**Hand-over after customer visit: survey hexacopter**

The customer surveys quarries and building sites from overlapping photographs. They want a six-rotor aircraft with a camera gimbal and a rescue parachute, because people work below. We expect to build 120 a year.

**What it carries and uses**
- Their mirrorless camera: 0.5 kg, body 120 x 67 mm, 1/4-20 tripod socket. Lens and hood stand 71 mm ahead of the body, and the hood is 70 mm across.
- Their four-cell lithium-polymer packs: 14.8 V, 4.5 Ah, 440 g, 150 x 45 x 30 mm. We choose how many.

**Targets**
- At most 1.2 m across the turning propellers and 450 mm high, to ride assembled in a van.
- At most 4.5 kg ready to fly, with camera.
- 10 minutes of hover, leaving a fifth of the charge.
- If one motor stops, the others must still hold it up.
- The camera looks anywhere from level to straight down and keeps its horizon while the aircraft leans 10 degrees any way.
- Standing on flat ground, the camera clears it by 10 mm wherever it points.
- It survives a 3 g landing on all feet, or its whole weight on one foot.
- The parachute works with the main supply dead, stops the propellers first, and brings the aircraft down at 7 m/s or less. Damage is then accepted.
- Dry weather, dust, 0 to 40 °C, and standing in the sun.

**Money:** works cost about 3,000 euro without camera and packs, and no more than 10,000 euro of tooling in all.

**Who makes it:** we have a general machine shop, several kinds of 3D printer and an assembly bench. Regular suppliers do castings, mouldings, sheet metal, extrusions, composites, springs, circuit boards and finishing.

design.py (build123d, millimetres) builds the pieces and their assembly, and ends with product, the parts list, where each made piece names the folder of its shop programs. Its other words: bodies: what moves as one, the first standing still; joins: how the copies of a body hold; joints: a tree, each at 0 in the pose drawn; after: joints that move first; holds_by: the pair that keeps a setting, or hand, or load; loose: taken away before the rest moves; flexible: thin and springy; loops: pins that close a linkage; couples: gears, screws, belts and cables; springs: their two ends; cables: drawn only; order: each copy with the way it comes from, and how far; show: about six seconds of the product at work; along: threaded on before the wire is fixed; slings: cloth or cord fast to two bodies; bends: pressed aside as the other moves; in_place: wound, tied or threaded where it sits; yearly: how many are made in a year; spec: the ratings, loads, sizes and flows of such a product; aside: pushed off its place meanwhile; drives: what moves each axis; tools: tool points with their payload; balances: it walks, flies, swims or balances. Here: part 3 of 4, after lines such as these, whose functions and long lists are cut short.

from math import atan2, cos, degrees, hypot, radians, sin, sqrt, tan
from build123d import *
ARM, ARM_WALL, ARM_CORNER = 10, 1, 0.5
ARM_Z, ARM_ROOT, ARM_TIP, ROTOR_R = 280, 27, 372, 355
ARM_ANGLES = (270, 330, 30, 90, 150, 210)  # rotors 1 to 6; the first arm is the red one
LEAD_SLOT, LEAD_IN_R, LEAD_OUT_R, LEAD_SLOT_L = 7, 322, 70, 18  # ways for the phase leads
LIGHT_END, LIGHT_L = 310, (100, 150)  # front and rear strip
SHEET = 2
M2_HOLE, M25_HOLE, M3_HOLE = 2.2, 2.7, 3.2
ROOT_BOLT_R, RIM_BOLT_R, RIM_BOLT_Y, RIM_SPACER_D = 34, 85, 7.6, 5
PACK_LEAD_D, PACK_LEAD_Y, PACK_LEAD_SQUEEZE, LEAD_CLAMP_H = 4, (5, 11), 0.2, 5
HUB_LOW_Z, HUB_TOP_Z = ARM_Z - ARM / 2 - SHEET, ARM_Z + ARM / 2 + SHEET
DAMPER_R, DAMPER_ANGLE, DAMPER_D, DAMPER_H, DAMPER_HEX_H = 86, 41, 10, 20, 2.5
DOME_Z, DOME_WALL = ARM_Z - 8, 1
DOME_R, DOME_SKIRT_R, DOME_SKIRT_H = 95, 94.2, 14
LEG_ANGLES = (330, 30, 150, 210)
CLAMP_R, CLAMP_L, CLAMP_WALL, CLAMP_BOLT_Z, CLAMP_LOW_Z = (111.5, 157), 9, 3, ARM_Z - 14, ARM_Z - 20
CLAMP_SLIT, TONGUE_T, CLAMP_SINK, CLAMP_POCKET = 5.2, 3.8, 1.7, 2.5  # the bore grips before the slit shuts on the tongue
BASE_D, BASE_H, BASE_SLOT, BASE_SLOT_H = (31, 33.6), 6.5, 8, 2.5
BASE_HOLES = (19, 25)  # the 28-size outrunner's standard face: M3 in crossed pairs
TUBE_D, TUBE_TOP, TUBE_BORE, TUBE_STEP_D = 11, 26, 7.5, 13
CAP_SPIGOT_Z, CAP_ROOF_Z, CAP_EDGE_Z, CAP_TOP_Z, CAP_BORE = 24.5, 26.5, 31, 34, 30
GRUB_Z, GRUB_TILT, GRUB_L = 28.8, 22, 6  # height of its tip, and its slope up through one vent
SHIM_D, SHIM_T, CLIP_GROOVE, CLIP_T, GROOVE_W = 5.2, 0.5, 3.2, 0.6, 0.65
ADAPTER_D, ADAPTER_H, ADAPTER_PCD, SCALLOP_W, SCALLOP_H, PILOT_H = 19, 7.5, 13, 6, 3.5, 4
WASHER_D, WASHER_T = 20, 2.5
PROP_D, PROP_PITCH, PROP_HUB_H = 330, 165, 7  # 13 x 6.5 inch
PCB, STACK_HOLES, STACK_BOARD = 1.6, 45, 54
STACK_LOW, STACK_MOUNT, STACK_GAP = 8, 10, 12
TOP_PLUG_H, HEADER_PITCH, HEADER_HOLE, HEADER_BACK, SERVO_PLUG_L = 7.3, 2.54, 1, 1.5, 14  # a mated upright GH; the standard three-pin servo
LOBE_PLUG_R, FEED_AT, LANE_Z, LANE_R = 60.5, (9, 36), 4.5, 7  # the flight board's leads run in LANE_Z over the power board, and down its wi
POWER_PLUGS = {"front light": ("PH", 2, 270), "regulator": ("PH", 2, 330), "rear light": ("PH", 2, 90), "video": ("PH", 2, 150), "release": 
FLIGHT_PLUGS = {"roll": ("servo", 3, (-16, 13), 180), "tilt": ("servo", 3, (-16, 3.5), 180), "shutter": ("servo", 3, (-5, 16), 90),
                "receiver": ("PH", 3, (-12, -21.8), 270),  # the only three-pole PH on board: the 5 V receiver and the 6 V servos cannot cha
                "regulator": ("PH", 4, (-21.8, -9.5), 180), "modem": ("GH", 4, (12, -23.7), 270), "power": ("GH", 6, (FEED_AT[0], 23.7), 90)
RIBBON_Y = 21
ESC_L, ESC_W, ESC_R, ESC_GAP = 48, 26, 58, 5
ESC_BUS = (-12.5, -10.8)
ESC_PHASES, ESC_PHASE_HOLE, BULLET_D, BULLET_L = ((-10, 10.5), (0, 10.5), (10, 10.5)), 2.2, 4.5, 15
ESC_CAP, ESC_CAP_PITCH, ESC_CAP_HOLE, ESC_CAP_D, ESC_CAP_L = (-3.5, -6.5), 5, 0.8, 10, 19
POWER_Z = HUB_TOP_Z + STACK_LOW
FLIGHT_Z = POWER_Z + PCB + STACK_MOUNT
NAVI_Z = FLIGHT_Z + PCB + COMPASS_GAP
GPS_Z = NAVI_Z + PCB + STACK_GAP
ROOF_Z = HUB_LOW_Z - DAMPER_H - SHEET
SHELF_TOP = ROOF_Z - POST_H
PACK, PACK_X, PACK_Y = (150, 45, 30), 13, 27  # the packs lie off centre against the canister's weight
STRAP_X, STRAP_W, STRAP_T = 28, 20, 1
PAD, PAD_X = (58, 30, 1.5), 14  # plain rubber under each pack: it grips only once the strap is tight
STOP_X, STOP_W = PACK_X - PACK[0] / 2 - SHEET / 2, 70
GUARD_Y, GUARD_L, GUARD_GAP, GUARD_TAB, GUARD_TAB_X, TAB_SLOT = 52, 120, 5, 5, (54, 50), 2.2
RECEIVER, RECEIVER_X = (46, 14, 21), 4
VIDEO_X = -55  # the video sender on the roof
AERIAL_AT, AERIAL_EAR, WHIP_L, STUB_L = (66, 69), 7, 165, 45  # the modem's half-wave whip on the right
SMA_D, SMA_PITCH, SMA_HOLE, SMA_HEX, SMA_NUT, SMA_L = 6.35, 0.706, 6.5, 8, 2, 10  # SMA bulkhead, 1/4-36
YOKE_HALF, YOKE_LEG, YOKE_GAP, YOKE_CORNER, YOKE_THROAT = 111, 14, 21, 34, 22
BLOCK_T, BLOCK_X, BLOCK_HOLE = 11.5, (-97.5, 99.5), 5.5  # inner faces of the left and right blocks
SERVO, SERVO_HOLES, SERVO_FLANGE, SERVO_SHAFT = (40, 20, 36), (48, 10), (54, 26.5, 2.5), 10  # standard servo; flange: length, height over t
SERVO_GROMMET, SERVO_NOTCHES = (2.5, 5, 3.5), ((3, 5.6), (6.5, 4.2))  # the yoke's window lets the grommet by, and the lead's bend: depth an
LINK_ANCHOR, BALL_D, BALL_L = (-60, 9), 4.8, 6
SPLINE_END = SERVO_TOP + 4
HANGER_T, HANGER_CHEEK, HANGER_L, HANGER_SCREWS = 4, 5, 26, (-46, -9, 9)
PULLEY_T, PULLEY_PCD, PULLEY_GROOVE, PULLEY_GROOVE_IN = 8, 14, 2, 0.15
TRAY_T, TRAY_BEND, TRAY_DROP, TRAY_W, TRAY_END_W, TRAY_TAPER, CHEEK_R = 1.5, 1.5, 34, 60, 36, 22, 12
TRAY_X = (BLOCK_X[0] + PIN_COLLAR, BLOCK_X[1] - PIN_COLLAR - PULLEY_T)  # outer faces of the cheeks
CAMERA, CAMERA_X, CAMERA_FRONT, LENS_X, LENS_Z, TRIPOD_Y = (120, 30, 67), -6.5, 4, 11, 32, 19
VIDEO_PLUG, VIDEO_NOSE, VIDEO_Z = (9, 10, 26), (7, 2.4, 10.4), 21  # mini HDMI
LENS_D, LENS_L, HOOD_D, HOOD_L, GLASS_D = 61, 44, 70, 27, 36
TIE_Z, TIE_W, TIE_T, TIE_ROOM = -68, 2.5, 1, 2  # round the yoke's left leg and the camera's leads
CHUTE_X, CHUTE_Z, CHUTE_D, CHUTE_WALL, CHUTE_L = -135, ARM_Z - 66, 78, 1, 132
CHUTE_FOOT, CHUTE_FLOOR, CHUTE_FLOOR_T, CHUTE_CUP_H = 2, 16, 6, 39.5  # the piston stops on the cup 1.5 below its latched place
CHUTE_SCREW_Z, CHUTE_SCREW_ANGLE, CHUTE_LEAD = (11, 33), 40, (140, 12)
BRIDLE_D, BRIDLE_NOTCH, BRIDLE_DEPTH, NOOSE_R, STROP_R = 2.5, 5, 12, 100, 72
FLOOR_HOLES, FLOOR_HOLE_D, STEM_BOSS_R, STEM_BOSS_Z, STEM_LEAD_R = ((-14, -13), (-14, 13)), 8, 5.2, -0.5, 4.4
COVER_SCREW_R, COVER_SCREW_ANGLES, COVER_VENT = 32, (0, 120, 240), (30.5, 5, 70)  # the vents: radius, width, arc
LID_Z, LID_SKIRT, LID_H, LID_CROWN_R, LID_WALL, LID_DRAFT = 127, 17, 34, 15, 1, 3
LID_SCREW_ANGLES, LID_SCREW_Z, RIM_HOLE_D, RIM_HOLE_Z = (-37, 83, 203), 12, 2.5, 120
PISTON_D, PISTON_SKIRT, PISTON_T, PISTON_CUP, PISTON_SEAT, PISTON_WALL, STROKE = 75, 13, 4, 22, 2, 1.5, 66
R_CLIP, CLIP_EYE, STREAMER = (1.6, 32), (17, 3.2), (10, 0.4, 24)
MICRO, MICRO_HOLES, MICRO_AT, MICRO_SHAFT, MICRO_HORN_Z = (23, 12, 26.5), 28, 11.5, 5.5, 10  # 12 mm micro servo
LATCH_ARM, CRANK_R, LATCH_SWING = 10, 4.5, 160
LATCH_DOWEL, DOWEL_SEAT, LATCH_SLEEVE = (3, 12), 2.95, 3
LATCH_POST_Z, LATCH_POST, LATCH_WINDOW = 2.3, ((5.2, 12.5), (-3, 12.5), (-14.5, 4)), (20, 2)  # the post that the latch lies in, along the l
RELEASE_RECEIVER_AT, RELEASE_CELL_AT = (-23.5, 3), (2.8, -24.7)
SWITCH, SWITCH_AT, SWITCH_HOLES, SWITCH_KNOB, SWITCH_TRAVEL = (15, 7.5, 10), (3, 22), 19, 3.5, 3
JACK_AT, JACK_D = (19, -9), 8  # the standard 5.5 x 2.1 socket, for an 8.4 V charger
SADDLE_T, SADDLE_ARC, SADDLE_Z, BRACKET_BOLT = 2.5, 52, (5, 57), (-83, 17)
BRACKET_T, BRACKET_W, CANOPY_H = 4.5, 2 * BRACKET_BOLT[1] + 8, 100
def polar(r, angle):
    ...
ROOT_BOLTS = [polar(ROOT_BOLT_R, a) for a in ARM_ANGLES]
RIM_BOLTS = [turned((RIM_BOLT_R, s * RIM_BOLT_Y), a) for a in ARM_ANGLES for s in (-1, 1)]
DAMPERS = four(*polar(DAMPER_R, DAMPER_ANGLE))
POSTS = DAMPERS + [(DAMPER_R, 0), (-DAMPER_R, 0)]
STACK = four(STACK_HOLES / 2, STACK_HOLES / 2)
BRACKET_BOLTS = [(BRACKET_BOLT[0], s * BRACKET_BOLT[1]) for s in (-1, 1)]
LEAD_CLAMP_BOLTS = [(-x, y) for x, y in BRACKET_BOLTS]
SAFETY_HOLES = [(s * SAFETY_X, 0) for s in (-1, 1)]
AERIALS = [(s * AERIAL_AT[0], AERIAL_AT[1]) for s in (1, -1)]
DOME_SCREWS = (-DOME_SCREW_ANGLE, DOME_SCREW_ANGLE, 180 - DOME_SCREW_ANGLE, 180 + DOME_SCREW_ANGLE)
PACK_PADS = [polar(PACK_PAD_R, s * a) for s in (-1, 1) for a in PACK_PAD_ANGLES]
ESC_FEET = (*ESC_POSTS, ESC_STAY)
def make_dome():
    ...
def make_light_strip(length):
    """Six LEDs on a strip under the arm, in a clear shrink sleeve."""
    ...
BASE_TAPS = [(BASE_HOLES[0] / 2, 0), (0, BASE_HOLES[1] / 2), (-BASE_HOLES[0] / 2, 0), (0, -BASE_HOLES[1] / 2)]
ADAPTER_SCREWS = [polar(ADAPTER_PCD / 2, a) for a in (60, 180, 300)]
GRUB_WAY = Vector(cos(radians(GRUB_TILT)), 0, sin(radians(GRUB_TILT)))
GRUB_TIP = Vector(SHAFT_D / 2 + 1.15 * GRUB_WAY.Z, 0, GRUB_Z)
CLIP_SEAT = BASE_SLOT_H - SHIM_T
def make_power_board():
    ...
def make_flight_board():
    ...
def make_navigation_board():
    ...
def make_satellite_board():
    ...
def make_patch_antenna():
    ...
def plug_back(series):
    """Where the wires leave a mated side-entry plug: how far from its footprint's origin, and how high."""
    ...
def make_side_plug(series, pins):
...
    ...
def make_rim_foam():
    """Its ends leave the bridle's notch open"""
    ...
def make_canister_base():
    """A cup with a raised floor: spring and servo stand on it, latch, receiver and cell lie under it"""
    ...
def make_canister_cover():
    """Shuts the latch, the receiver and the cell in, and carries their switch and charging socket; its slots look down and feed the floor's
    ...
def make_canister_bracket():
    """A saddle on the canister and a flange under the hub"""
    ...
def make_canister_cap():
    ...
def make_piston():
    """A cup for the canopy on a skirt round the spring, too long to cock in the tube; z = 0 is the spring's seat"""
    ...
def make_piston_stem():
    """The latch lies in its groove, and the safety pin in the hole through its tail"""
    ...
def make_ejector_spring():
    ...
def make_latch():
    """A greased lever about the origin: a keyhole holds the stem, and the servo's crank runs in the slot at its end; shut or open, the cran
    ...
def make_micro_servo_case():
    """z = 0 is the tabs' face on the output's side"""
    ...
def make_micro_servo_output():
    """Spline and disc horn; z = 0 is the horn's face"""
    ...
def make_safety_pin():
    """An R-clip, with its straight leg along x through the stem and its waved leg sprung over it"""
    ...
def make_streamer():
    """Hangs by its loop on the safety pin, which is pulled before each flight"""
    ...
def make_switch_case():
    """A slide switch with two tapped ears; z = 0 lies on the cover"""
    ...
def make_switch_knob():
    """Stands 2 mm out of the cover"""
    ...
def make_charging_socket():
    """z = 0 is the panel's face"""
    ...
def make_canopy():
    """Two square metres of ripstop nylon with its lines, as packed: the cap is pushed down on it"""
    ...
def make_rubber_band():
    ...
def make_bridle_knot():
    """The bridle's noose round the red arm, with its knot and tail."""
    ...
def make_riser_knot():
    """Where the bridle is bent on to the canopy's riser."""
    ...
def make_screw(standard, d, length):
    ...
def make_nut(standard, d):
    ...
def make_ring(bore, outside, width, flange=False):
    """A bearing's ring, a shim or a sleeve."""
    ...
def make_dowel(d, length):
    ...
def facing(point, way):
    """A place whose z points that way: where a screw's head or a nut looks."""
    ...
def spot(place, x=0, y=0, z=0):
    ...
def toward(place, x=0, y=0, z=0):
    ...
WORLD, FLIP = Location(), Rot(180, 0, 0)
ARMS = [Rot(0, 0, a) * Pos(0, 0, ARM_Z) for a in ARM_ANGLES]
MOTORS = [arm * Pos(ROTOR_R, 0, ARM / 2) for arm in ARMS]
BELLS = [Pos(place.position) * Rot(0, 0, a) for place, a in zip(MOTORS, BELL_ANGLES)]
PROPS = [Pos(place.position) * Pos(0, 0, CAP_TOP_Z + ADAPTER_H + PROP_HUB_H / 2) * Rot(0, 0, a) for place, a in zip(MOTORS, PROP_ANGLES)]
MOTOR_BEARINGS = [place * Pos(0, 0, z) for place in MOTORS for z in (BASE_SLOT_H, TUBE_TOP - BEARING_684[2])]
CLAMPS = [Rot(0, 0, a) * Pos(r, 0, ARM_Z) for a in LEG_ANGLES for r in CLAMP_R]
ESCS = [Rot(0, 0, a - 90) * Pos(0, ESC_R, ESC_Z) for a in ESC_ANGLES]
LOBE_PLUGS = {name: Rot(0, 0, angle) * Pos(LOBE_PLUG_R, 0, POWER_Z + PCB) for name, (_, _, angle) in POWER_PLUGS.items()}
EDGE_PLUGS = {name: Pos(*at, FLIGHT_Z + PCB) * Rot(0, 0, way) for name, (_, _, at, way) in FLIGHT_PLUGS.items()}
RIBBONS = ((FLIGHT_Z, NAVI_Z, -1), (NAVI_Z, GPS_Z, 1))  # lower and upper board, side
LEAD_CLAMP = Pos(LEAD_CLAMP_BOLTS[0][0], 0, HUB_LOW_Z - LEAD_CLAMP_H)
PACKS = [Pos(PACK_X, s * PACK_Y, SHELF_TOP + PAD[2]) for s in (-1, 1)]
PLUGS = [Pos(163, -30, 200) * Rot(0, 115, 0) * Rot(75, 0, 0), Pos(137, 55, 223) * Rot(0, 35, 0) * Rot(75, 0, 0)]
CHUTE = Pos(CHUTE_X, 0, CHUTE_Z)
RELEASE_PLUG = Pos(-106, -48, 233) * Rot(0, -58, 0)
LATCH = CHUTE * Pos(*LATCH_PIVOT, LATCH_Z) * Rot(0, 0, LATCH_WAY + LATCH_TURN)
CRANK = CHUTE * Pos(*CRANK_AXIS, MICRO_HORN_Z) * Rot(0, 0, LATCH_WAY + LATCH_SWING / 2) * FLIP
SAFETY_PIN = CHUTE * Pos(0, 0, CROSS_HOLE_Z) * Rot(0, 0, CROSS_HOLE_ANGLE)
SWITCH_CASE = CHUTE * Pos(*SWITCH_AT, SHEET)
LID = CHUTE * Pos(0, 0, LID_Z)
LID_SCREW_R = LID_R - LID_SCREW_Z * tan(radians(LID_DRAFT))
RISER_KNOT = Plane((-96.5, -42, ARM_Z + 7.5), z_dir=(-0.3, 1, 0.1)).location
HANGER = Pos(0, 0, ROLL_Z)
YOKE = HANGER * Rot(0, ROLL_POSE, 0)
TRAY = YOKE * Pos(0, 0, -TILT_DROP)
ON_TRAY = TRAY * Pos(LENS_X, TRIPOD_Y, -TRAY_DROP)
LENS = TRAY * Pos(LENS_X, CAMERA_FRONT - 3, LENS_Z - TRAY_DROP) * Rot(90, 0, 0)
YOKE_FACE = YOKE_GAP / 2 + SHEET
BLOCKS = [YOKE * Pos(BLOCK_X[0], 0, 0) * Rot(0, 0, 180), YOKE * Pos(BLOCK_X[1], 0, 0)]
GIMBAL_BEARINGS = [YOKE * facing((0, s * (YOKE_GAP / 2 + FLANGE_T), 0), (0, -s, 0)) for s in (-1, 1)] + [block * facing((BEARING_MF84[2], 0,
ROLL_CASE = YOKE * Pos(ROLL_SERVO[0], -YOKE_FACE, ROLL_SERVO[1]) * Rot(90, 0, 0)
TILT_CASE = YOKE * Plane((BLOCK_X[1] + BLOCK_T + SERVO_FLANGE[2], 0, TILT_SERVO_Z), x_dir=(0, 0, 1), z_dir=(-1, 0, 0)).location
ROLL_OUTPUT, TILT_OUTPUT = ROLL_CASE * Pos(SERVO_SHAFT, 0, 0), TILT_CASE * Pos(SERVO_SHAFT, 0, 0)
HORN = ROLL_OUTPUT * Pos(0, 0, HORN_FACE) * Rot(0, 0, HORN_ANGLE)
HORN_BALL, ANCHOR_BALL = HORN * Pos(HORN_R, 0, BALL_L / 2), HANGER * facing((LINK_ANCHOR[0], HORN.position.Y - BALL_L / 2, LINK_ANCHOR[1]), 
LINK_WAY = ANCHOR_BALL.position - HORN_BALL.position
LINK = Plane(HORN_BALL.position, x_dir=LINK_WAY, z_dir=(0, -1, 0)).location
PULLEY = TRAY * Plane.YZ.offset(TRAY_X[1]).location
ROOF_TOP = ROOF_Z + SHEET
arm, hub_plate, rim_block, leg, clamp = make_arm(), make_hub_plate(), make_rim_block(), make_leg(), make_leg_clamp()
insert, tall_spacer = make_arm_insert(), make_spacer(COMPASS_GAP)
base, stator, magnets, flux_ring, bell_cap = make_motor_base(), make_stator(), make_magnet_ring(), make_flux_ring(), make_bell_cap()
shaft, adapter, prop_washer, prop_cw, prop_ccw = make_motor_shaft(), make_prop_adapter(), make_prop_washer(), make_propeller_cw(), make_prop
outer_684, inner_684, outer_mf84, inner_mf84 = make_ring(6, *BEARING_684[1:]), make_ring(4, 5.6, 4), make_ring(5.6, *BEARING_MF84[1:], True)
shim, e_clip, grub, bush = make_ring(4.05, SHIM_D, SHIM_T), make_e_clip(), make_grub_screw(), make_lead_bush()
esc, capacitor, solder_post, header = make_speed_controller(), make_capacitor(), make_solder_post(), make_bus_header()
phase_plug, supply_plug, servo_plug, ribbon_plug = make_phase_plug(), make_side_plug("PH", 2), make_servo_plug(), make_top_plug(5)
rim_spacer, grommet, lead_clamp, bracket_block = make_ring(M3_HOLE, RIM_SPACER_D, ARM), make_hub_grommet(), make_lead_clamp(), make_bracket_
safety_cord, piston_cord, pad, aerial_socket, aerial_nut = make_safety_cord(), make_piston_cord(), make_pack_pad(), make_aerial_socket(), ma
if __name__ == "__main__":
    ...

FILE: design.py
    low_spacer, spacer, board_mount, damper = make_spacer(STACK_LOW), make_spacer(STACK_GAP), make_spacer(STACK_MOUNT, 8), make_spacer(DAMPER_H, DAMPER_D, DAMPER_HEX_H)
    post, guard, pack, strap, plug, band = make_cage_post(), make_pack_guard(), make_pack(), make_pack_strap(), make_pack_plug(), make_rubber_band()
    yoke_plate, pivot_block, spacer_block = make_yoke_plate(), make_pivot_block(), make_spacer_block()
    servo_case, servo_output, ball = make_servo_case(), make_servo_output(), make_link_ball()
    m3x8, m3x10, m3x16, m3x20, m3x25, m3x30 = [make_screw("ISO7380", 3, length) for length in (8, 10, 16, 20, 25, 30)]
    cap_m3x8, cap_m3x12, cap_m25x10 = make_screw("ISO4762", 3, 8), make_screw("ISO4762", 3, 12), make_screw("ISO4762", 2.5, 10)
    m25x8, pan_m3x4, pan_m3x6, pan_m2x4 = make_screw("ISO7380", 2.5, 8), make_screw("ISO7045", 3, 4), make_screw("ISO7045", 3, 6), make_screw("ISO7045", 2, 4)
    tapping_22, tapping_29 = make_screw("TAPPING", 2.2, 6.5), make_screw("TAPPING", 2.9, 9.5)
    lock_nut, plain_nut, prop_nut = make_nut("ISO10511", 3), make_nut("ISO4032", 3), make_nut("ISO10511", 6)
    assembly = Compound(children=[
        *[Pos(0, 0, z) * hub_plate for z in (HUB_LOW_Z, HUB_TOP_Z - SHEET)],  # Hub plate
        ARMS[0] * arm,  # Front arm-1
        *[place * arm for place in ARMS[1:]],  # Arm
        *[place * Pos(r, 0, 0) * insert for r in (ROOT_BOLT_R + BASE_HOLES[0] / 2, ROTOR_R) for place in ARMS],  # Arm insert
        *[place * side * Pos(r, 0, ARM / 2) * bush for r, side in ((LEAD_OUT_R, Rot(-90, 0, 0)), (LEAD_IN_R, FLIP)) for place in ARMS],  # Lead bush
        *[Rot(0, 0, a) * Pos(0, 0, ARM_Z) * (FLIP if k % 2 == 0 else WORLD) * rim_block for k, a in enumerate(DOME_SCREWS)],  # Rim block
        *[Pos(*p, HUB_LOW_Z + SHEET) * rim_spacer for p in RIM_BOLTS],  # Rim spacer
        *[Pos(0, 0, z) * grommet for z in (HUB_LOW_Z, HUB_TOP_Z - SHEET)],  # Hub grommet
        *[Pos(*p, HUB_TOP_Z) * m3x20 for p in ROOT_BOLTS + RIM_BOLTS],  # Hub bolt
        *[Pos(*p, HUB_LOW_Z) * FLIP * lock_nut for p in ROOT_BOLTS + RIM_BOLTS],  # Hub nut
        Pos(0, 0, DOME_Z) * make_dome(),  # Dome-1
        *[radial(DOME_R - 0.35, a, ARM_Z).location * tapping_22 for a in DOME_SCREWS],  # Dome screw
        *[Rot(0, 0, a) * Rot(90, 0, 0) * leg for a in LEG_ANGLES],  # Leg
        *[place * clamp for place in CLAMPS],  # Leg clamp
        *[place * facing((0, CLAMP_SINK - ARM / 2 - CLAMP_WALL, CLAMP_BOLT_Z - ARM_Z), (0, -1, 0)) * m3x16 for place in CLAMPS],  # Clamp bolt
        *[place * Plane((0, ARM / 2 + CLAMP_WALL - CLAMP_POCKET, CLAMP_BOLT_Z - ARM_Z), x_dir=(0, 0, 1), z_dir=(0, 1, 0)).location * lock_nut for place in CLAMPS],  # Clamp nut
        ARMS[0] * Pos(LIGHT_END, 0, 0) * make_light_strip(LIGHT_L[0]),  # Front light-1
        ARMS[3] * Pos(LIGHT_END, 0, 0) * make_light_strip(LIGHT_L[1]),  # Rear light-1
        *[place * base for place in MOTORS],  # Motor base
        *[place * Pos(s * BASE_HOLES[0] / 2, 0, -ARM) * FLIP * m3x16 for place in MOTORS for s in (-1, 1)],  # Motor screw
        *[place * stator for place in MOTORS],  # Stator
        *[place * outer_684 for place in MOTOR_BEARINGS],  # Motor bearing outer
        *[place * inner_684 for place in MOTOR_BEARINGS],  # Motor bearing inner
        *[place * shaft for place in BELLS],  # Motor shaft
        *[place * Pos(0, 0, z) * shim for place in MOTORS for z in (CLIP_SEAT, TUBE_TOP)],  # Motor shim

        *[place * Pos(0, 0, CLIP_SEAT - CLIP_T) * Rot(0, 0, 225) * e_clip for place in MOTORS],  # Motor clip
        *[place * bell_cap for place in BELLS],  # Bell cap
        *[place * flux_ring for place in BELLS],  # Flux ring
        *[place * magnets for place in BELLS],  # Magnet ring
        *[place * facing(GRUB_TIP + GRUB_WAY * GRUB_L, GRUB_WAY) * grub for place in BELLS],  # Grub screw
        *[place * Pos(0, 0, CAP_TOP_Z) * adapter for place in BELLS],  # Prop adapter
        *[place * Pos(*p, CAP_TOP_Z + ADAPTER_H - SCALLOP_H) * cap_m25x10 for place in BELLS for p in ADAPTER_SCREWS],  # Adapter screw
        *[place * prop_cw for place in PROPS[0::2]],  # Propeller CW
        *[place * prop_ccw for place in PROPS[1::2]],  # Propeller CCW
        *[place * Pos(0, 0, PROP_HUB_H / 2) * prop_washer for place in PROPS],  # Prop washer
        *[place * Pos(0, 0, PROP_HUB_H / 2 + WASHER_T) * prop_nut for place in PROPS],  # Prop nut
        *[Pos(*p, HUB_TOP_Z) * low_spacer for p in STACK],  # Low spacer
        *[Pos(*p, HUB_TOP_Z - SHEET) * FLIP * plain_nut for p in STACK],  # Spacer nut
        Pos(0, 0, POWER_Z) * make_power_board(),  # Power board-1
        *[place * Pos(*p, -ESC_GAP) * solder_post for place in ESCS for p in ESC_FEET],  # Solder post
        *[place * Pos(*ESC_BUS, -ESC_GAP) * header for place in ESCS],  # Bus header
        *[place * esc for place in ESCS],  # Speed controller
        *[place * Pos(*ESC_CAP, PCB) * capacitor for place in ESCS],  # Capacitor
        *[place * Pos(*p, 0) * phase_plug for place in ESCS for p in ESC_PHASES],  # Phase plug
        *[LOBE_PLUGS[name] * supply_plug for name in ("front light", "regulator", "rear light", "video")],  # Supply plug
        LOBE_PLUGS["release"] * make_side_plug(*POWER_PLUGS["release"][:2]),  # Cut-off plug-1
        Pos(*FEED_AT, POWER_Z + PCB) * make_top_plug(FLIGHT_PLUGS["power"][1]),  # Feed plug-1
        *[Pos(*p, POWER_Z + PCB) * board_mount for p in STACK],  # Board mount
        Pos(0, 0, FLIGHT_Z) * make_flight_board(),  # Flight board-1
        *[EDGE_PLUGS[name] * servo_plug for name in ("roll", "tilt", "shutter")],  # Servo plug
        EDGE_PLUGS["receiver"] * make_side_plug(*FLIGHT_PLUGS["receiver"][:2]),  # Receiver plug-1
        EDGE_PLUGS["regulator"] * make_side_plug(*FLIGHT_PLUGS["regulator"][:2]),  # Regulator plug-1
        EDGE_PLUGS["modem"] * make_side_plug(*FLIGHT_PLUGS["modem"][:2]),  # Modem plug-1
        EDGE_PLUGS["power"] * make_side_plug(*FLIGHT_PLUGS["power"][:2]),  # Flight plug-1
        *[Pos(0, side * RIBBON_Y, z + PCB) * ribbon_plug for low, high, side in RIBBONS for z in (low, high)],  # Ribbon plug
        *[Pos(*p, FLIGHT_Z + PCB) * tall_spacer for p in STACK],  # Tall spacer
        *[Pos(*p, NAVI_Z + PCB) * spacer for p in STACK],  # Stack spacer
        Pos(0, 0, NAVI_Z) * make_navigation_board(),  # Navigation board-1
        Pos(0, 0, GPS_Z) * make_satellite_board(),  # Satellite board-1
        Pos(0, 0, GPS_Z + PCB) * make_patch_antenna(),  # Patch antenna-1
        *[Pos(*p, GPS_Z + PCB) * pan_m3x6 for p in STACK],  # Stack screw
        *[Pos(*p, ROOF_TOP) * damper for p in DAMPERS],  # Damper
        *[Pos(*p, HUB_TOP_Z) * m3x20 for p in DAMPERS],  # Damper screw
        *[Pos(*p, HUB_TOP_Z) * safety_cord for p in SAFETY_HOLES],  # Safety cord
        *[LEAD_CLAMP * side * lead_clamp for side in (WORLD, FLIP)],  # Lead clamp
        *[Pos(*p, HUB_TOP_Z) * m3x30 for p in LEAD_CLAMP_BOLTS],  # Lead clamp bolt
        *[Pos(*p, HUB_LOW_Z - 2 * LEAD_CLAMP_H) * FLIP * lock_nut for p in LEAD_CLAMP_BOLTS],  # Lead clamp nut
        Pos(0, 0, ROOF_Z) * make_cage_roof(),  # Cage roof-1
        *[Pos(*p, SHELF_TOP) * post for p in POSTS],  # Cage post
        *[Pos(*p, ROOF_TOP) * m3x8 for p in POSTS[4:]],  # Roof screw
        *[Pos(0, s * GUARD_Y, SHELF_TOP) * Rot(90, 0, 0) * guard for s in (-1, 1)],  # Pack guard
        Pos(STOP_X, 0, SHELF_TOP) * Rot(0, 0, 90) * Rot(90, 0, 0) * make_pack_stop(),  # Pack stop-1
        Pos(0, 0, SHELF_TOP - SHEET) * make_cage_shelf(),  # Cage shelf-1
        *[Pos(*p, SHELF_TOP - SHEET) * FLIP * cap_m3x8 for p in POSTS],  # Shelf screw
        *[Pos(*p, SHELF_TOP) * aerial_socket for p in AERIALS],  # Aerial socket
        *[Pos(*p, SHELF_TOP - SHEET) * aerial_nut for p in AERIALS],  # Aerial nut
        Pos(*AERIALS[0], SHELF_TOP - SMA_L) * make_aerial(WHIP_L, 1.6),  # Modem aerial-1
        Pos(*AERIALS[1], SHELF_TOP - SMA_L) * make_aerial(STUB_L, 6),  # Video aerial-1
        *[Pos(PAD_X, s * PACK_Y, SHELF_TOP) * pad for s in (-1, 1)],  # Pack pad
        *[place * pack for place in PACKS],  # Battery pack
        *[place * Pos(STRAP_X - PACK_X, 0, 0) * strap for place in PACKS],  # Pack strap
        *[place * plug for place in PLUGS],  # Pack plug
        Pos(RECEIVER_X, -GUARD_Y - SHEET / 2 - RECEIVER[1] / 2, SHELF_TOP) * make_receiver(),  # Receiver-1
        Pos(-2, 36, ROOF_TOP) * make_module(40, 24, 8),  # Telemetry modem-1
        Pos(-2, -36, ROOF_TOP) * make_module(36, 20, 9),  # Servo regulator-1
        Pos(VIDEO_X, 0, ROOF_TOP) * Rot(0, 0, 90) * make_module(38, 22, 9),  # Video sender-1
        HANGER * make_roll_hanger(),  # Roll hanger-1
        *[Pos(x, 0, SHELF_TOP) * cap_m3x12 for x in HANGER_SCREWS],  # Hanger screw
        *[Pos(x, 0, SHELF_TOP - SHEET - HANGER_T) * FLIP * lock_nut for x in HANGER_SCREWS],  # Hanger nut
        HANGER * Rot(90, 0, 0) * make_roll_pin(),  # Roll pin-1
        *[HANGER * Plane((0, s * ROLL_CLIP_SEAT, 0), x_dir=(1, 0, 0), z_dir=(0, s, 0)).location * e_clip for s in (-1, 1)],  # Roll clip
        *[place * outer_mf84 for place in GIMBAL_BEARINGS],  # Gimbal bearing outer
        *[place * inner_mf84 for place in GIMBAL_BEARINGS],  # Gimbal bearing inner
        *[YOKE * Pos(0, y, 0) * Rot(90, 0, 0) * yoke_plate for y in (-YOKE_GAP / 2, YOKE_FACE)],  # Yoke plate
        YOKE * Rot(90, 0, 0) * make_roll_block(),  # Roll block-1
        *[place * pivot_block for place in BLOCKS],  # Pivot block
        *[place * spacer_block for place in BLOCKS],  # Spacer block
        *[YOKE * facing((x, s * YOKE_FACE, z), (0, s, 0)) * m25x8 for s in (-1, 1) for x, z in YOKE_SCREWS],  # Yoke screw
        YOKE * Pos(YOKE_LEG / 2 - YOKE_HALF, 0, TIE_Z) * make_cable_tie(),  # Cable tie-1
        *[place * servo_case for place in (ROLL_CASE, TILT_CASE)],  # Servo case
        *[place * servo_output for place in (ROLL_OUTPUT, TILT_OUTPUT)],  # Servo output
        *[YOKE * facing((x, -YOKE_FACE - SERVO_FLANGE[2], z), (0, -1, 0)) * m3x10 for x, z in ROLL_SERVO_SCREWS],  # Servo screw
        *[YOKE * facing((BLOCK_X[1] + BLOCK_T + SERVO_FLANGE[2], y, z), (1, 0, 0)) * m3x10 for y, z in TILT_SERVO_SCREWS],  # Servo screw
        *[YOKE * Plane((x, -YOKE_GAP / 2, z), x_dir=(0, 0, 1), z_dir=(0, 1, 0)).location * lock_nut for x, z in ROLL_SERVO_SCREWS],  # Servo nut
        HORN * make_servo_horn(),  # Servo horn-1
        *[place * pan_m3x6 for place in (HORN, TILT_OUTPUT * Pos(0, 0, SPLINE_END + 3))],  # Spline screw
        *[place * ball for place in (HORN_BALL, ANCHOR_BALL)],  # Link ball
        LINK * make_roll_link(LINK_WAY.length),  # Roll link-1
        HORN_BALL * Pos(0, 0, BALL_L / 2) * make_screw("ISO4762", 2, 10),  # Horn ball screw-1
        ANCHOR_BALL * Pos(0, 0, BALL_L / 2) * make_screw("ISO4762", 2, 16),  # Anchor ball screw-1
        ANCHOR_BALL * Pos(0, 0, -BALL_L / 2 - 6) * FLIP * make_nut("ISO4032", 2),  # Anchor nut-1
        TILT_OUTPUT * Pos(0, 0, SPLINE_END) * make_servo_pulley(),  # Servo pulley-1
        PULLEY * Pos(0, 0, 1) * make_tilt_belt(),  # Tilt belt-1
        PULLEY * make_tilt_pulley(),  # Tilt pulley-1
        *[PULLEY * Pos(*p, -TRAY_T) * FLIP * m25x8 for p in PULLEY_SCREWS],  # Pulley screw
        TRAY * make_camera_tray(),  # Camera tray-1
        PULLEY * Pos(0, 0, PULLEY_T) * make_pivot_pin(),  # Pivot pin-1
        TRAY * facing((TRAY_X[0], 0, 0), (-1, 0, 0)) * make_pivot_stub(),  # Pivot stub-1
        GIMBAL_BEARINGS[2] * FLIP * make_screw("ISO7045", 2.5, 12),  # Pivot screw-1
        TRAY * facing((TRAY_X[0] + TRAY_T, 0, 0), (1, 0, 0)) * make_nut("ISO10511", 2.5),  # Pivot nut-1
        GIMBAL_BEARINGS[3] * FLIP * make_screw("ISO7045", 2.5, 4),  # Journal screw-1
        ON_TRAY * make_camera(),  # Camera-1
        LENS * make_lens(),  # Lens-1
        LENS * Pos(0, 0, LENS_L - 6) * make_lens_hood(),  # Lens hood-1
        LENS * Pos(0, 0, LENS_L - 6) * make_front_glass(),  # Front glass-1
        ON_TRAY * Pos(0, 0, -TRAY_T) * FLIP * make_camera_screw(),  # Camera screw-1
        ON_TRAY * Pos(-27, -2, CAMERA[2]) * make_module(24, 22, 5),  # Shutter trigger-1
        ON_TRAY * Pos(8, 2, CAMERA[2]) * make_module(44, 22, 10),  # Video converter-1
        ON_TRAY * Pos(CAMERA_X - LENS_X + CAMERA[0] / 2, 0, VIDEO_Z) * make_video_plug(),  # Video plug-1
        CHUTE * make_canister(),  # Canister-1
        CHUTE * Pos(0, 0, CHUTE_FOOT + CHUTE_L) * make_rim_foam(),  # Rim foam-1
        CHUTE * make_canister_base(),  # Canister base-1
        CHUTE * make_canister_bracket(),  # Canister bracket-1
        *[CHUTE * radial(CHUTE_D / 2 + SADDLE_T, a, z).location * tapping_29 for a, z in CHUTE_SCREWS],  # Saddle screw
        *[Pos(s * BRACKET_BOLT[0], 0, ARM_Z) * bracket_block for s in (1, -1)],  # Bracket block
        *[Pos(*p, HUB_TOP_Z) * m3x25 for p in BRACKET_BOLTS],  # Bracket bolt
        *[Pos(*p, CHUTE_Z + SADDLE_Z[1] - BRACKET_T) * FLIP * lock_nut for p in BRACKET_BOLTS],  # Bracket nut
        CHUTE * Pos(MICRO_AT, 0, SPRING_Z) * Rot(0, 0, 90) * FLIP * make_micro_servo_case(),  # Latch servo case-1
        CRANK * make_micro_servo_output(),  # Latch servo output-1
        *[CHUTE * Pos(MICRO_AT, s * MICRO_HOLES / 2, SPRING_Z + 2) * tapping_22 for s in (-1, 1)],  # Latch servo screw
        LATCH * make_latch(),  # Latch-1
        CHUTE * Pos(*LATCH_PIVOT, LATCH_POST_Z) * make_dowel(*LATCH_DOWEL),  # Latch dowel-1
        CRANK * Pos(CRANK_R, 0, 0) * make_ring(2.1, LATCH_SLEEVE, LATCH_SLEEVE),  # Latch sleeve-1
        CRANK * Pos(CRANK_R, 0, LATCH_SLEEVE) * make_screw("ISO7045", 2, 6),  # Latch screw-1
        CHUTE * Pos(*RELEASE_RECEIVER_AT, CHUTE_FLOOR) * Rot(0, 0, 90) * FLIP * make_module(28, 15, 8),  # Release receiver-1
        CHUTE * Pos(*RELEASE_CELL_AT, CHUTE_FLOOR) * FLIP * make_module(30, 12, 13.5),  # Release cell-1
        CHUTE * make_canister_cover(),  # Canister cover-1
        *[CHUTE * Pos(*p, 0) * FLIP * tapping_22 for p in COVER_SCREWS],  # Cover screw
        SWITCH_CASE * make_switch_case(),  # Release switch-1
        SWITCH_CASE * Pos(-SWITCH_TRAVEL / 2, 0, 0) * make_switch_knob(),  # Switch knob-1
        *[CHUTE * Pos(*p, 0) * FLIP * pan_m2x4 for p in SWITCH_SCREWS],  # Switch screw
        CHUTE * Pos(*JACK_AT, 0) * FLIP * make_charging_socket(),  # Charging socket-1
        CHUTE * Pos(*JACK_AT, SHEET) * make_nut("ISO4035", JACK_D),  # Socket nut-1
        CHUTE * Pos(0, 0, SPRING_Z) * make_ejector_spring(),  # Ejector spring-1
        CHUTE * Pos(0, 0, PISTON_Z) * make_piston(),  # Piston-1
        CHUTE * make_piston_stem(),  # Piston stem-1
        SAFETY_PIN * make_safety_pin(),  # Safety pin-1
        SAFETY_PIN * Pos(sum(CLIP_EYE), CLIP_EYE[1], 0) * make_streamer(),  # Pin streamer-1
        CHUTE * Pos(0, 0, PISTON_Z + PISTON_T) * make_ring(M3_HOLE, 9, 0.8),  # Piston washer-1
        CHUTE * Pos(0, 0, PISTON_Z + PISTON_T + 0.8) * make_screw("ISO7380", 3, 12),  # Piston screw-1
        *[CHUTE * Pos(*p, SPRING_Z) * piston_cord for p in TETHER_HOLES],  # Piston cord
        CHUTE * Pos(0, 0, PISTON_Z + PISTON_T) * make_canopy(),  # Canopy-1
        LID * make_canister_cap(),  # Canister cap-1
        *[LID * radial(LID_SCREW_R + 0.15, a, LID_SCREW_Z).location * pan_m3x4 for a in LID_SCREW_ANGLES],  # Lanyard screw
        *[LID * radial(LID_SCREW_R - LID_WALL - 0.3, a, LID_SCREW_Z).location * FLIP * plain_nut for a in LID_SCREW_ANGLES],  # Lanyard nut
        RELEASE_PLUG * make_module(20, 6, 4),  # Release plug-1
        *[CHUTE * Pos(0, 0, z) * band for z in (87, 89.5)],  # Rubber band
        ARMS[0] * Pos(NOOSE_R, 0, 0) * make_bridle_knot(),  # Bridle knot-1
        RISER_KNOT * make_riser_knot(),  # Riser knot-1
    ])


def copies(name, first, last=None):
    return [f"{name}-{k}" for k in range(first, (last or first) + 1)]


def made(folder, material, finish, **more):
    return {"folder": folder, "material": material, "finish": finish, **more}


def unit(name, finish, material, grams, *threads):
    return {"bought": name, "finish": finish, "material": material, "grams": grams, **({"threads": list(threads)} if threads else {})}


def black(name):
    return {"bought": name, "finish": "blackened steel"}


def thread(male, d, pitch, start, end):
    return {"male": male, "d": d, "pitch": pitch, "from": list(start), "to": list(end)}


def spacer_threads(height):
    return thread(True, 3, 0.5, (0, 0, 0), (0, 0, -6)), thread(False, 3, 0.5, (0, 0, height), (0, 0, height - 6.5))


def put(names, way=None, travel=30):
    return {"put": [names] if isinstance(names, str) else names, **({"from": list(way), "travel": travel} if way else {})}


def cable(d, finish, *stations):
    """stations: (body, place, point, direction), the last two in that place's axes."""
    return {"d": d, "finish": finish, "through": [[body, spot(place, *p), toward(place, *Vector(*way).normalized())] for body, place, p, way in stations]}


def lead(d, finishes, *stations, across=()):
    """A flat lead: one core of each finish, side by side, and level where it ends; across: how it lies at its first stations."""
    through = cable(d, None, *stations)["through"]
    ways = [Vector(way) for _, _, way in reversed(through)]
    sides = [ways[0].cross(Vector(ABOVE)).normalized() if abs(ways[0].Z) < 0.9 else Vector(1, 0, 0)]
    for before, way in zip(ways, ways[1:]):
        bend = before.cross(way)
        sides.append(sides[-1].rotate(Axis((0, 0, 0), bend), before.get_angle(way)) if bend.length > 0.01 else sides[-1])
    for k, side in enumerate(across, 1):
        sides[-k] = Vector(side)
    return [{"d": d, "finish": finish, "through": [[body, spot(Pos(*p), *side * d * (k - (len(finishes) - 1) / 2)), way] for (body, p, way), side in zip(through, reversed(sides))]}
            for k, finish in enumerate(finishes)]


def run(body, place, *stations):
    return [(body, place, p, way) for p, way in stations]


ABOVE, BELOW = (0, 0, 1), (0, 0, -1)
CARBON, NYLON, ORANGE, ALUMINIUM = "#1c1c1e plastic", "#1a1a1a plastic", "#d9821a anodised", "aluminium 6061-T6"
RED, BLACK, GREY, YELLOW = "#d42a1e plastic", "black rubber", "#b8b8b4 plastic", "#e8c030 plastic"
PAIR, SERVO_LEAD = (RED, BLACK), (YELLOW, RED, BLACK)
HEADER_LEAD = SERVO_LEAD[::-1]  # on the flight board's servo headers: yellow on pin 1 (signal), red on 2 (6 V), black on 3 (ground)
SERVO_UNIT, MICRO_UNIT = "standard digital servo 6 V 1.2 N m, 0.1 s for 60 degrees, metal gears, 180 degrees", "digital micro servo 7.4 V 0.7 N m, metal gears, 180 degrees, with disc horn"
SWITCH_UNIT, PIN_UNIT = "miniature slide switch, 2 poles, 3 A, with M2 ears", "R-clip 1.6 x 32 with a red streamer"
LINK_UNIT, MF84 = "M2 ball link pushrod, 4.8 mm balls", "flanged ball bearing MF84ZZ 4x8x3"
CAMERA_UNIT = "mirrorless camera 16 MP with 18-55 mm lens and hood"
MOTOR_UNIT = "brushless outrunner motor 2814, 765 rpm/V, 14.8 V 20 A, balanced, with three leads"
SIX = range(1, 7)
PROP_NAMES = [f"Propeller {'CW' if k % 2 else 'CCW'}-{(k + 1) // 2}" for k in SIX]
ARM_NAMES = ["Front arm-1", *copies("Arm", 1, 5)]
LEG_ARMS = [ARM_NAMES[ARM_ANGLES.index(a)] for a in LEG_ANGLES]
POWER_SOCKETS = [*copies("Supply plug", 1, 4), "Cut-off plug-1", "Feed plug-1"]
FLIGHT_SOCKETS = [*copies("Servo plug", 1, 3), "Receiver plug-1", "Regulator plug-1", "Modem plug-1", "Flight plug-1", "Ribbon plug-1"]
X_WAY, Y_WAY = toward(YOKE, 1), (0, 1, 0)
NEG_X, NEG_Y = toward(YOKE, -1), (0, -1, 0)


def rotor(k):
    return [f"Motor shaft-{k}", f"Bell cap-{k}", f"Flux ring-{k}", f"Magnet ring-{k}", f"Grub screw-{k}", f"Motor clip-{k}", f"Prop adapter-{k}", PROP_NAMES[k - 1], f"Prop washer-{k}",
            f"Prop nut-{k}", *copies("Motor bearing inner", 2 * k - 1, 2 * k), *copies("Motor shim", 2 * k - 1, 2 * k), *copies("Adapter screw", 3 * k - 2, 3 * k)]


def motor(k):
    """The parts of one bought motor."""
    return [f"{name}-{k}" for name in ("Motor base", "Stator", "Motor shaft", "Bell cap", "Flux ring", "Magnet ring", "Grub screw", "Motor clip")] + [
        copy for name in ("Motor bearing outer", "Motor bearing inner", "Motor shim") for copy in copies(name, 2 * k - 1, 2 * k)]


def motor_steps(k):
    return [put(motor(k), ABOVE), put(copies("Motor screw", 2 * k - 1, 2 * k), BELOW), put(f"Prop adapter-{k}", ABOVE), put(copies("Adapter screw", 3 * k - 2, 3 * k), ABOVE, 45)]


def leg_steps(k):
    side = (*polar(1, LEG_ANGLES[k - 1] + 90), 0)
    return [*[put(f"Leg clamp-{n}", (*polar(1, LEG_ANGLES[k - 1]), 0), 270) for n in (2 * k - 1, 2 * k)], put(f"Leg-{k}", BELOW),
            put(copies("Clamp bolt", 2 * k - 1, 2 * k), [-v for v in side], 25),
            put(copies("Clamp nut", 2 * k - 1, 2 * k), side, 10)]


def phase_lead(k, n):
    """One of the three leads of motor k: out of the base, round under the arm, along its bore, and up to its plug under the controller."""
    arm, (x, y), s = ARMS[k], ESC_PHASES[n + 1], 2.1 * n
    return cable(2, BLACK, *run("frame", arm,
        ((ROTOR_R - 7.6 + 0.7 * s, 7.6 + 0.7 * s, ARM / 2 + 7.4), (-0.2, 0.2, -1)), ((ROTOR_R - 13 + 0.7 * s, 13 + 0.7 * s, ARM / 2 + 2.5), (-0.7, 0.7, -0.15)),
        ((ROTOR_R - 22 + s, 21, -2), (-0.4, 0, -1)), ((ROTOR_R - 27 + s, 9, -13), (-0.25, -1, 0)), ((LEAD_IN_R + 1.5 + 1.4 * s, 0.6 * s, -5), (-0.6, -0.15, 1)),
        ((LEAD_IN_R - 14, s, 0), (-1, 0, 0)), ((LEAD_OUT_R + 32, 0.4 * s, 0.9 * s), (-1, 0, 0)), ((LEAD_OUT_R + 12, -0.5, s), (-1, 0, 0)), ((LEAD_OUT_R, 6, s), (-0.55, 0.85, 0))),
        *run("frame", ESCS[k], ((x + 7.5, y - 1 - 1.5 * (1 - n), -BULLET_L - 7.5), (-1, 0, 0)), ((x, y, -BULLET_L), ABOVE)))


def pack_leads(k):
    """Pack to plug, and plug through the clamp to the distribution board, in red and black."""
    side, leads = (-1, 1)[k], []
    for n, (finish, s) in enumerate(((RED, -1), (BLACK, 1))):
        (x, y), end, lane = PACK_PADS[2 * k + n], PACK_X + PACK[0] / 2, side * PACK_LEAD_Y[n]
        first = [((end, side * PACK_Y + 5 * s, SHELF_TOP + 15), (1, 0, 0.3))] + [((125, -27 + 4 * s, 228 + 2 * s), (1, 0, -0.5))] * (k == 0)
        leads.append(cable(PACK_LEAD_D, finish, *run("frame", WORLD, *first), ("frame", PLUGS[k], (-12, 3.6 * s, 0), (1, 0, 0))))
        back = ([((141, -33 + 4 * s, 182 + 2 * s), (-1, 0, 0.4)), ((121 + 2 * s, -38 + 3 * s, 219), (-0.45, 0, 1))] if k == 0 else
                [((158 + 2 * s, 36, 212 + 3 * s), (0, -1, 0.4)), ((130, 24 + 3 * s, 247), (-0.8, -0.1, 0.6))])
        leads.append(cable(PACK_LEAD_D, finish, ("frame", PLUGS[k], (12, 3.6 * s, 0), (1, 0, 0)), *run("frame", WORLD, *back),
                           *run("frame", LEAD_CLAMP, ((ARM, lane, 0), (-1, 0, 0)), ((-ARM, lane, 0), (-1, 0, 0))),
                           *run("frame", WORLD, ((x + 16, lane, ROOF_TOP + 4.5), (-1, 0, 0)), ((x, y, HUB_LOW_Z), ABOVE), ((x, y, POWER_Z), ABOVE))))
    return leads


def to_lobe(plug, side):
    """Up through a hub window, on that side of the spoke, and round into a plug at the power board's edge."""
    series, _, angle = POWER_PLUGS[plug]
    back, high = plug_back(series)
    return [("frame", ARMS[ARM_ANGLES.index(angle)], (69, side * 15.5, 9), (0.3, 0, 1)),
            *run("frame", LOBE_PLUGS[plug], ((back + 6.5, side * 6.5, high - 0.5), (0, -side, 0.2)), ((back, 0, high), (-1, 0, 0)))]

def from_below(plug):
    return [("frame", ARMS[ARM_ANGLES.index(POWER_PLUGS[plug][2])], (66.5, -15.5, -8), ABOVE), *to_lobe(plug, -1)]


def light_lead(k, plug):
    return lead(0.9, PAIR, *run("frame", ARMS[k], ((LIGHT_END, 0, -6.5), (1, 0, 0)), ((LEAD_IN_R - 4, -2.2, -4.5), ABOVE), ((LEAD_IN_R - 14, -2.6, -2.6), (-1, 0, 0)),
                 ((LEAD_OUT_R + 30, -2.6, -2.6), (-1, 0, 0)), ((LEAD_OUT_R + 8, -2.4, -2.4), (-1, 0.2, 0)), ((LEAD_OUT_R - 4, 6, -1), (-0.3, 1, 0))), *to_lobe(plug, 1))


def up_to(plug):
    """Up through the hub's bore and the power board's window, out under the flight board, and round its edge into a plug on top."""
    series, _, (x, y), _ = FLIGHT_PLUGS[plug]
    (back, high), way, low = plug_back(series), degrees(atan2(y, x)), POWER_Z + LANE_Z - FLIGHT_Z
    return [*run("frame", Rot(0, 0, way), ((LANE_R, 0, HUB_LOW_Z + 1), ABOVE), ((LANE_R, 0, POWER_Z + PCB), ABOVE), ((LANE_R + LANE_Z, 0, POWER_Z + PCB + LANE_Z), (1, 0, 0))),
            *run("frame", EDGE_PLUGS[plug], ((back, 0, low), (1, 0, 0)), ((back + (high - low) / 2, 0, (high + low) / 2), ABOVE), ((back, 0, high), (-1, 0, 0)))]


def past_packs(y):
    """Up at the packs' left end, and in over the roof."""
    return run("frame", WORLD, ((-80, y, SHELF_TOP), ABOVE), ((-80, y, ROOF_Z - 3), ABOVE), ((-68, y, ROOF_TOP + 12.5), (1, 0, 0)))


def servo_outlet(case):
    """Out of a servo's grommet, and round toward its bottom."""
    x, z, bend = SERVO[0] / 2 + SERVO_GROMMET[0], SERVO_GROMMET[2] / 2 - SERVO_FLANGE[1], 4
    return run("yoke", case, ((x, 0, z), (1, 0, 0)), ((x + bend, 0, z - bend), BELOW))


def off_tray(x, y, n):
    """From a unit on the camera, with slack for the tilt, through the tie on the yoke's left leg, and on with slack for the roll."""
    return [("tray", ON_TRAY, (x, y, CAMERA[2] + 3), (-0.3, 1, 0)), ("tray", TRAY, (-62, 43 + 3 * n, 28), (-1, 0, -0.5)), ("tray", TRAY, (-84, 28 + 3 * n, 8), (-0.5, -0.4, 0)),
            *run("yoke", YOKE, ((-102 - 4 * n, YOKE_FACE + TIE_ROOM / 2, TIE_Z), ABOVE), ((-118 - 6 * n, 22, -35), (0, 0.1, 1)))]


def ribbon(low, high, side):
    top, y = PCB + TOP_PLUG_H, side * RIBBON_Y
    return lead(0.9, (RED, *[GREY] * 4), *run("frame", WORLD, ((0, y, low + top), ABOVE), ((0, y + side * 3.3, low + top + 3.3), (0, side, 0)),
                ((0, y + side * 12, high + 4), ABOVE), ((0, y + side * 5, high + top + 4), (0, -side, 0)), ((0, y, high + top), BELOW)))


def coax(start, way, k):
    """From a radio on the roof, over its edge and down to an aerial's socket."""
    x, y = AERIALS[k]
    return cable(1.8, "#b08050 plastic", *run("frame", WORLD, (start, way), ((0.75 * x, y - 7, ROOF_TOP + 5), (x / 200, 1, -0.1)), ((x, y, SHELF_TOP + 8), BELOW)))


def round_canister(r, *stations):
    return run("frame", CHUTE, *[((*polar(r, a), z), (*polar(1, a + 90), 0)) for a, z in stations])


# Rails
#   14.8 V, 36 A in hover, 120 A peak: two 4S packs -> XT60 plugs -> 4 mm2 leads -> lead clamp -> power board -> solder posts -> six speed controllers -> bullet plugs -> 1 mm2 phase leads -> motors
#     This rail has no fuse, which would drop the aircraft. Each controller reads its amplified shunt while the bridge conducts (10 counts an ampere) and holds the winding to 20 A;
#     a comparator shuts its gate drivers at 31 A, a thermistor lowers the limit when hot, and the flight board warns of low voltage.
#   14.8 V, 3 A: power board -> a fuse each -> flight board, servo regulator, video sender, light strips
#   6 V, 4 A peak: servo regulator -> flight board's servo headers -> roll and tilt servos (0.5 A each, 3 A stalled), shutter trigger, video converter
#   5 V and 3.3 V, 0.5 A: flight board -> receiver and modem, each on a keyed plug of its own, and by ribbon the navigation board (compass, card) and satellite board
#   7.4 V, 2 A: release cell -> charging socket -> release switch -> release receiver -> latch servo; 45 mA at rest, so 4 hours when switched on, and nothing when off
#     The switched rail also goes through the cut-off plug to the flight board, which does not arm under 7.2 V, and sounds its buzzer and warns the pilot if it falls in flight.
# Signals: flight board -> two-wire bus -> power board -> bus headers -> controllers.
# Stop: the release receiver's switch output -> cut-off plug -> bus headers -> each controller's comparator, which shuts the gate drivers whatever the processors do,
#   half a second before the latch opens. On the ground a stick command disarms, the plugs isolate, and the safety pin locks the launcher.
CABLES = [
    *[phase_lead(k, n) for k in range(6) for n in (-1, 0, 1)],
    *pack_leads(0), *pack_leads(1), *light_lead(0, "front light"), *light_lead(3, "rear light"),
    *[core for stack in RIBBONS for core in ribbon(*stack)],
    *lead(0.9, (*PAIR, GREY, YELLOW, GREY, BLACK), *run("frame", Pos(*FEED_AT, POWER_Z + PCB), ((0, 0, TOP_PLUG_H), ABOVE), ((0, 3, 15), ABOVE), ((0, -1.5, 19), (0, -1, 0))),
          ("frame", EDGE_PLUGS["power"], (plug_back("GH")[0], 0, plug_back("GH")[1]), (-1, 0, 0))),
    *lead(1.4, PAIR, *run("frame", WORLD, ((16, -38, ROOF_TOP + 4), (1, 0, 0)), ((38, -45, ROOF_TOP + 6), (1, -0.2, 0.2))), *from_below("regulator")),
    *lead(1.2, (RED, RED, BLACK, BLACK), *run("frame", WORLD, ((-8, -26, ROOF_TOP + 5), Y_WAY)), *up_to("regulator")),
    *lead(1.2, PAIR, *run("frame", WORLD, ((VIDEO_X + 7, 19, ROOF_TOP + 3), Y_WAY), ((-49, 36, ROOF_TOP + 4), (0, 1, 0.2))), *from_below("video")),
    *lead(0.9, (*PAIR, GREY, YELLOW), *run("frame", WORLD, ((4, 24, ROOF_TOP + 4), NEG_Y)), *up_to("modem")),
    coax((18, 42, ROOF_TOP + 4), (1, 0, 0), 0), coax((VIDEO_X - 6, 19, ROOF_TOP + 3), Y_WAY, 1),
    *lead(1.1, SERVO_LEAD, *run("frame", WORLD, ((RECEIVER_X - RECEIVER[0] / 2, -61, SHELF_TOP + 14), (-1, 0, 0.3)), ((-31, -63, ROOF_Z - 4), ABOVE), ((-26, -52, ROOF_TOP + 8), (0.1, 1, 0)),
                         ((-22, -24, ROOF_TOP + 12), (0.5, 1, 0))), *up_to("receiver")),
    cable(1.2, GREY, *run("frame", WORLD, ((10, -60, SHELF_TOP + RECEIVER[2]), (0.4, 0, 1)), ((29, -63, ROOF_TOP), (1, 0, 0)), ((41, -64, SHELF_TOP + 20), (0.3, 0, -1)))),  # aerial
    *lead(1.1, HEADER_LEAD, *servo_outlet(ROLL_CASE), ("yoke", YOKE, (-42, 28, -22), (-0.8, 0.2, 0.5)), ("yoke", YOKE, (-72, 22, -8), (-0.8, -0.2, 0.5)),
          *past_packs(10), *up_to("roll"), across=[toward(ROLL_CASE, y=1)] * 2),
    *lead(1.1, HEADER_LEAD, *servo_outlet(TILT_CASE)[:1],
          *run("yoke", YOKE, ((118, 12, -32), (-1, 0.5, 0.4)), ((80, YOKE_FACE + 3, -17), (-1, 0, 0)), ((20, YOKE_FACE + 9, -17), (-1, 0.2, 0)), ((-55, 36, -12), (-1, 0, 0.1))),
          *past_packs(28), *run("frame", WORLD, ((-26, 8, ROOF_TOP + 11), (1, -0.4, 0))), *up_to("tilt"), across=[toward(TILT_CASE, y=1)]),
    *lead(1, HEADER_LEAD, *off_tray(-30, 9, 0), *past_packs(14), *run("frame", WORLD, ((-16, 9, ROOF_TOP + 11), (1, -0.2, 0))), *up_to("shutter")),
    cable(1.8, YELLOW, *off_tray(-4, 13, 1), *past_packs(23)[:2], *run("frame", WORLD, ((-68, 29, ROOF_TOP + 7), (1, 0.2, 0)), ((VIDEO_X, 19, ROOF_TOP + 6), NEG_Y))),
    *lead(1, PAIR, *run("tray", ON_TRAY, ((-22, 9, CAMERA[2] + 3), Y_WAY), ((-16, 19, CAMERA[2] + 4), (1, 0, 0)), ((-10, 13, CAMERA[2] + 4), NEG_Y))),
    cable(2.5, GREY, *run("tray", ON_TRAY, ((47, 0, 34), ABOVE), ((49, 5, CAMERA[2] - 4), ABOVE), ((30, 4, CAMERA[2] + 5), (-1, 0, 0)))),
    *lead(1.2, (RED, BLACK, RED), *run("frame", CHUTE, ((-25, 17, CHUTE_LEAD[1]), Y_WAY), ((*polar(CHUTE_D / 2, CHUTE_LEAD[0]), CHUTE_LEAD[1]), (*polar(1, CHUTE_LEAD[0] + 10), 0))),
          *round_canister(CHUTE_D / 2 + 4, (170, 19), (210, 20), (250, 14), (280, 10)), ("frame", RELEASE_PLUG, (-10, 0, 2), (1, 0, 0))),
    *lead(0.9, (RED, BLACK, RED), ("frame", RELEASE_PLUG, (10, 0, 2), (1, 0, 0)), *run("frame", WORLD, ((-84, -36, ROOF_TOP + 6), (1, 0.6, 0.1))), *from_below("release")),
    *lead(1, SERVO_LEAD, *run("frame", CHUTE, ((MICRO_AT - MICRO[1] / 2, -6.5, SPRING_Z + 14), (-1, 0, 0)), ((-7, -7, SPRING_Z + 11), (-1, -0.2, -0.5)), ((*FLOOR_HOLES[0], SPRING_Z), BELOW),
                              ((*FLOOR_HOLES[0], CHUTE_FLOOR), BELOW), ((-17.5, -16, 11), (-1, -0.2, -0.2)), ((-21.5, -11, 11), Y_WAY))),
    *lead(1.2, PAIR, *run("frame", CHUTE, ((13, RELEASE_CELL_AT[1] + 6, 11), Y_WAY), ((JACK_AT[0] - 2.3, JACK_AT[1] - 2.3, 11), (1, 1, 0)))),
    *lead(1.2, PAIR, *run("frame", CHUTE, ((JACK_AT[0] + 2.3, JACK_AT[1] + 2.3, 11), (1, 1, 0)), ((25.5, 4, 13), Y_WAY), ((17, 18, 13), (-0.6, 0.8, 0)),
                          ((SWITCH_AT[0] + SWITCH[0] / 2, SWITCH_AT[1], 10.5), (-1, 0, 0)))),
    *lead(1.2, PAIR, *run("frame", CHUTE, ((SWITCH_AT[0] - SWITCH[0] / 2, SWITCH_AT[1], 10.5), (-1, 0, 0)), ((-15, 22, 11), (-1, 0, 0)), ((-20, 17, 12), NEG_Y))),
    cable(1, BLACK, *run("frame", CHUTE, ((-26, -11, 11), NEG_Y), ((*polar(COVER_VENT[0], 208), 4), BELOW), ((*polar(COVER_VENT[0], 208), -31), BELOW))),  # the release receiver's aerial
    cable(BRIDLE_D, "#f59a28 plastic", *run("frame", Pos(0, 0, ARM_Z), ((0, -NOOSE_R, 17), (-0.6, -0.2, 0.6)), ((-22, -106, 19), (-1, 0, -0.8)), ((-41, -104, -20), BELOW),
          ((-35, -100, -54), BELOW), ((-44, -98, -61), (-1, 0.1, 0.5)), ((-63, -85, -40), (-0.6, 0.4, 0.7)), ((-80, -66, -12), (-0.4, 0.4, 0.8)), ((-88, -51, 7.4), (-0.5, 0.85, 0.1))),
          ("frame", RISER_KNOT, (0, 0, 0), ABOVE)),  # the bridle lies over the front left arm, so that it lifts clear
    cable(BRIDLE_D, "#ead2b4 plastic", ("frame", RISER_KNOT, (0, 0, 0), ABOVE), *run("frame", Pos(0, 0, ARM_Z), ((-97, -22, 18), (0, 0.6, 0.8)), ((-93.5, -8, 47), (0.1, 0.6, 1))),
          *run("frame", CHUTE, ((CHUTE_D / 2 + 0.5, 0, LID_Z - 3), (-1, 0.1, 0.3)), ((CHUTE_BORE / 2 - 3, 0, LID_Z - 1.5), (-1, 0, 0.6)))),  # the riser, through its notch to the canopy
    cable(1, GREY, *[(body, LID, (*polar(r, LID_SCREW_ANGLES[0] + a), z), (*polar(way, LID_SCREW_ANGLES[0] + a + 90), rise)) for body, r, a, z, way, rise in (
        ("cap", 38, 4, LID_SCREW_Z, 1, 0.2), ("cap", 37.3, 35, 15, 1, 0), ("cap", 37.3, 70, 15, 1, 0), ("cap", 37.3, 100, 15, 1, 0), ("cap", 37.3, 105, 11.7, 0, -1), ("cap", 37.3, 100, 8.4, -1, 0),
        ("piston", 37.3, 70, 8.4, -1, 0), ("piston", 35.2, 45, 8.4, -1, 0))]),  # the cap's lanyard, sewn to the canopy's crown
]

product = {
    "name": "Hexacopter survey drone with camera gimbal and parachute",
    "yearly": 120,
    "pieces": {
        "Hub plate": made("hub_plate", "phenolic laminate", CARBON),
        "Front arm": made("arm", "aluminium 6063-T6", "#b3261a anodised"),
        "Arm": made("arm", "aluminium 6063-T6", "black anodised"),
        "Arm insert": made("arm_insert", "acetal (POM)", NYLON),
        "Bracket block": made("bracket_block", "acetal (POM)", NYLON),
        "Rim block": made("rim_block", "PA12", NYLON),
        "Lead clamp": made("lead_clamp", "PA12", NYLON),
        "Dome": made("dome", "ABS", "#202224 plastic"),
        "Leg": made("leg", "PA6-GF30", NYLON),
        "Leg clamp": made("leg_clamp", "PA12", NYLON),
        "Power board": made("power_board", "FR4", "black plastic"),
        "Speed controller": made("speed_controller", "FR4", "red plastic"),
        "Flight board": made("flight_board", "FR4", "red plastic"),
        "Navigation board": made("navigation_board", "FR4", "red plastic"),
        "Satellite board": made("satellite_board", "FR4", "black plastic"),
        "Cage roof": made("cage_roof", "phenolic laminate", CARBON),
        "Cage shelf": made("cage_shelf", "phenolic laminate", CARBON),
        "Pack guard": made("pack_guard", "phenolic laminate", CARBON),
        "Pack stop": made("pack_stop", "phenolic laminate", CARBON),
        "Cage post": made("cage_post", ALUMINIUM, "black anodised"),
        "Roll hanger": made("roll_hanger", "PA12", NYLON),
        "Roll pin": made("roll_pin", "stainless steel 420", "stainless steel"),
        "Yoke plate": made("yoke_plate", "phenolic laminate", CARBON),
        "Roll block": made("roll_block", "acetal (POM)", NYLON),
        "Pivot block": made("pivot_block", "acetal (POM)", NYLON),
        "Spacer block": made("spacer_block", "acetal (POM)", NYLON),
        "Tilt pulley": made("tilt_pulley", ALUMINIUM, "black anodised"),
        "Camera tray": made("camera_tray", "aluminium 5052-H32", "#1d1d2b anodised"),
        "Pivot pin": made("pivot_pin", "stainless steel 303", "stainless steel"),
        "Pivot stub": made("pivot_stub", "stainless steel 303", "stainless steel"),
        "Canister": made("canister", "phenolic laminate", CARBON),
        "Canister base": made("canister_base", "PA12", NYLON),
        "Canister cover": made("canister_cover", "phenolic laminate", CARBON),
        "Canister bracket": made("canister_bracket", "PA12", NYLON),
        "Canister cap": made("canister_cap", "ABS", CARBON),
        "Latch": made("latch", "stainless steel 304", "stainless steel"),
        "Ejector spring": made("ejector_spring", "stainless steel 304", "stainless steel"),
        "Piston": made("piston", "acetal (POM)", "white plastic"),
        "Piston stem": made("piston_stem", "stainless steel 303", "stainless steel"),
        "Motor base": unit(MOTOR_UNIT, ORANGE, "aluminium", 11, *[thread(False, 3, 0.5, (*p, 0), (*p, BASE_H)) for p in BASE_TAPS]),
        "Bell cap": unit(MOTOR_UNIT, ORANGE, "aluminium", 13, *[thread(False, 2.5, 0.45, (*p, CAP_TOP_Z), (*p, CAP_ROOF_Z)) for p in ADAPTER_SCREWS]),
        "Flux ring": unit(MOTOR_UNIT, "brass", "steel", 20), "Motor shaft": unit(MOTOR_UNIT, "stainless steel", "steel", 3.5), "Grub screw": unit(MOTOR_UNIT, "blackened steel", "steel", 0.3),
        "Stator": unit(MOTOR_UNIT, "copper", "copper", 46),
        "Magnet ring": unit(MOTOR_UNIT, "nickel", "steel", 17),
        "Motor bearing outer": unit(MOTOR_UNIT, "steel", "steel", 0.8), "Motor bearing inner": unit(MOTOR_UNIT, "steel", "steel", 0.3),
        "Motor shim": unit(MOTOR_UNIT, "steel", "steel", 0.04), "Motor clip": unit(MOTOR_UNIT, "blackened steel", "steel", 0.1),
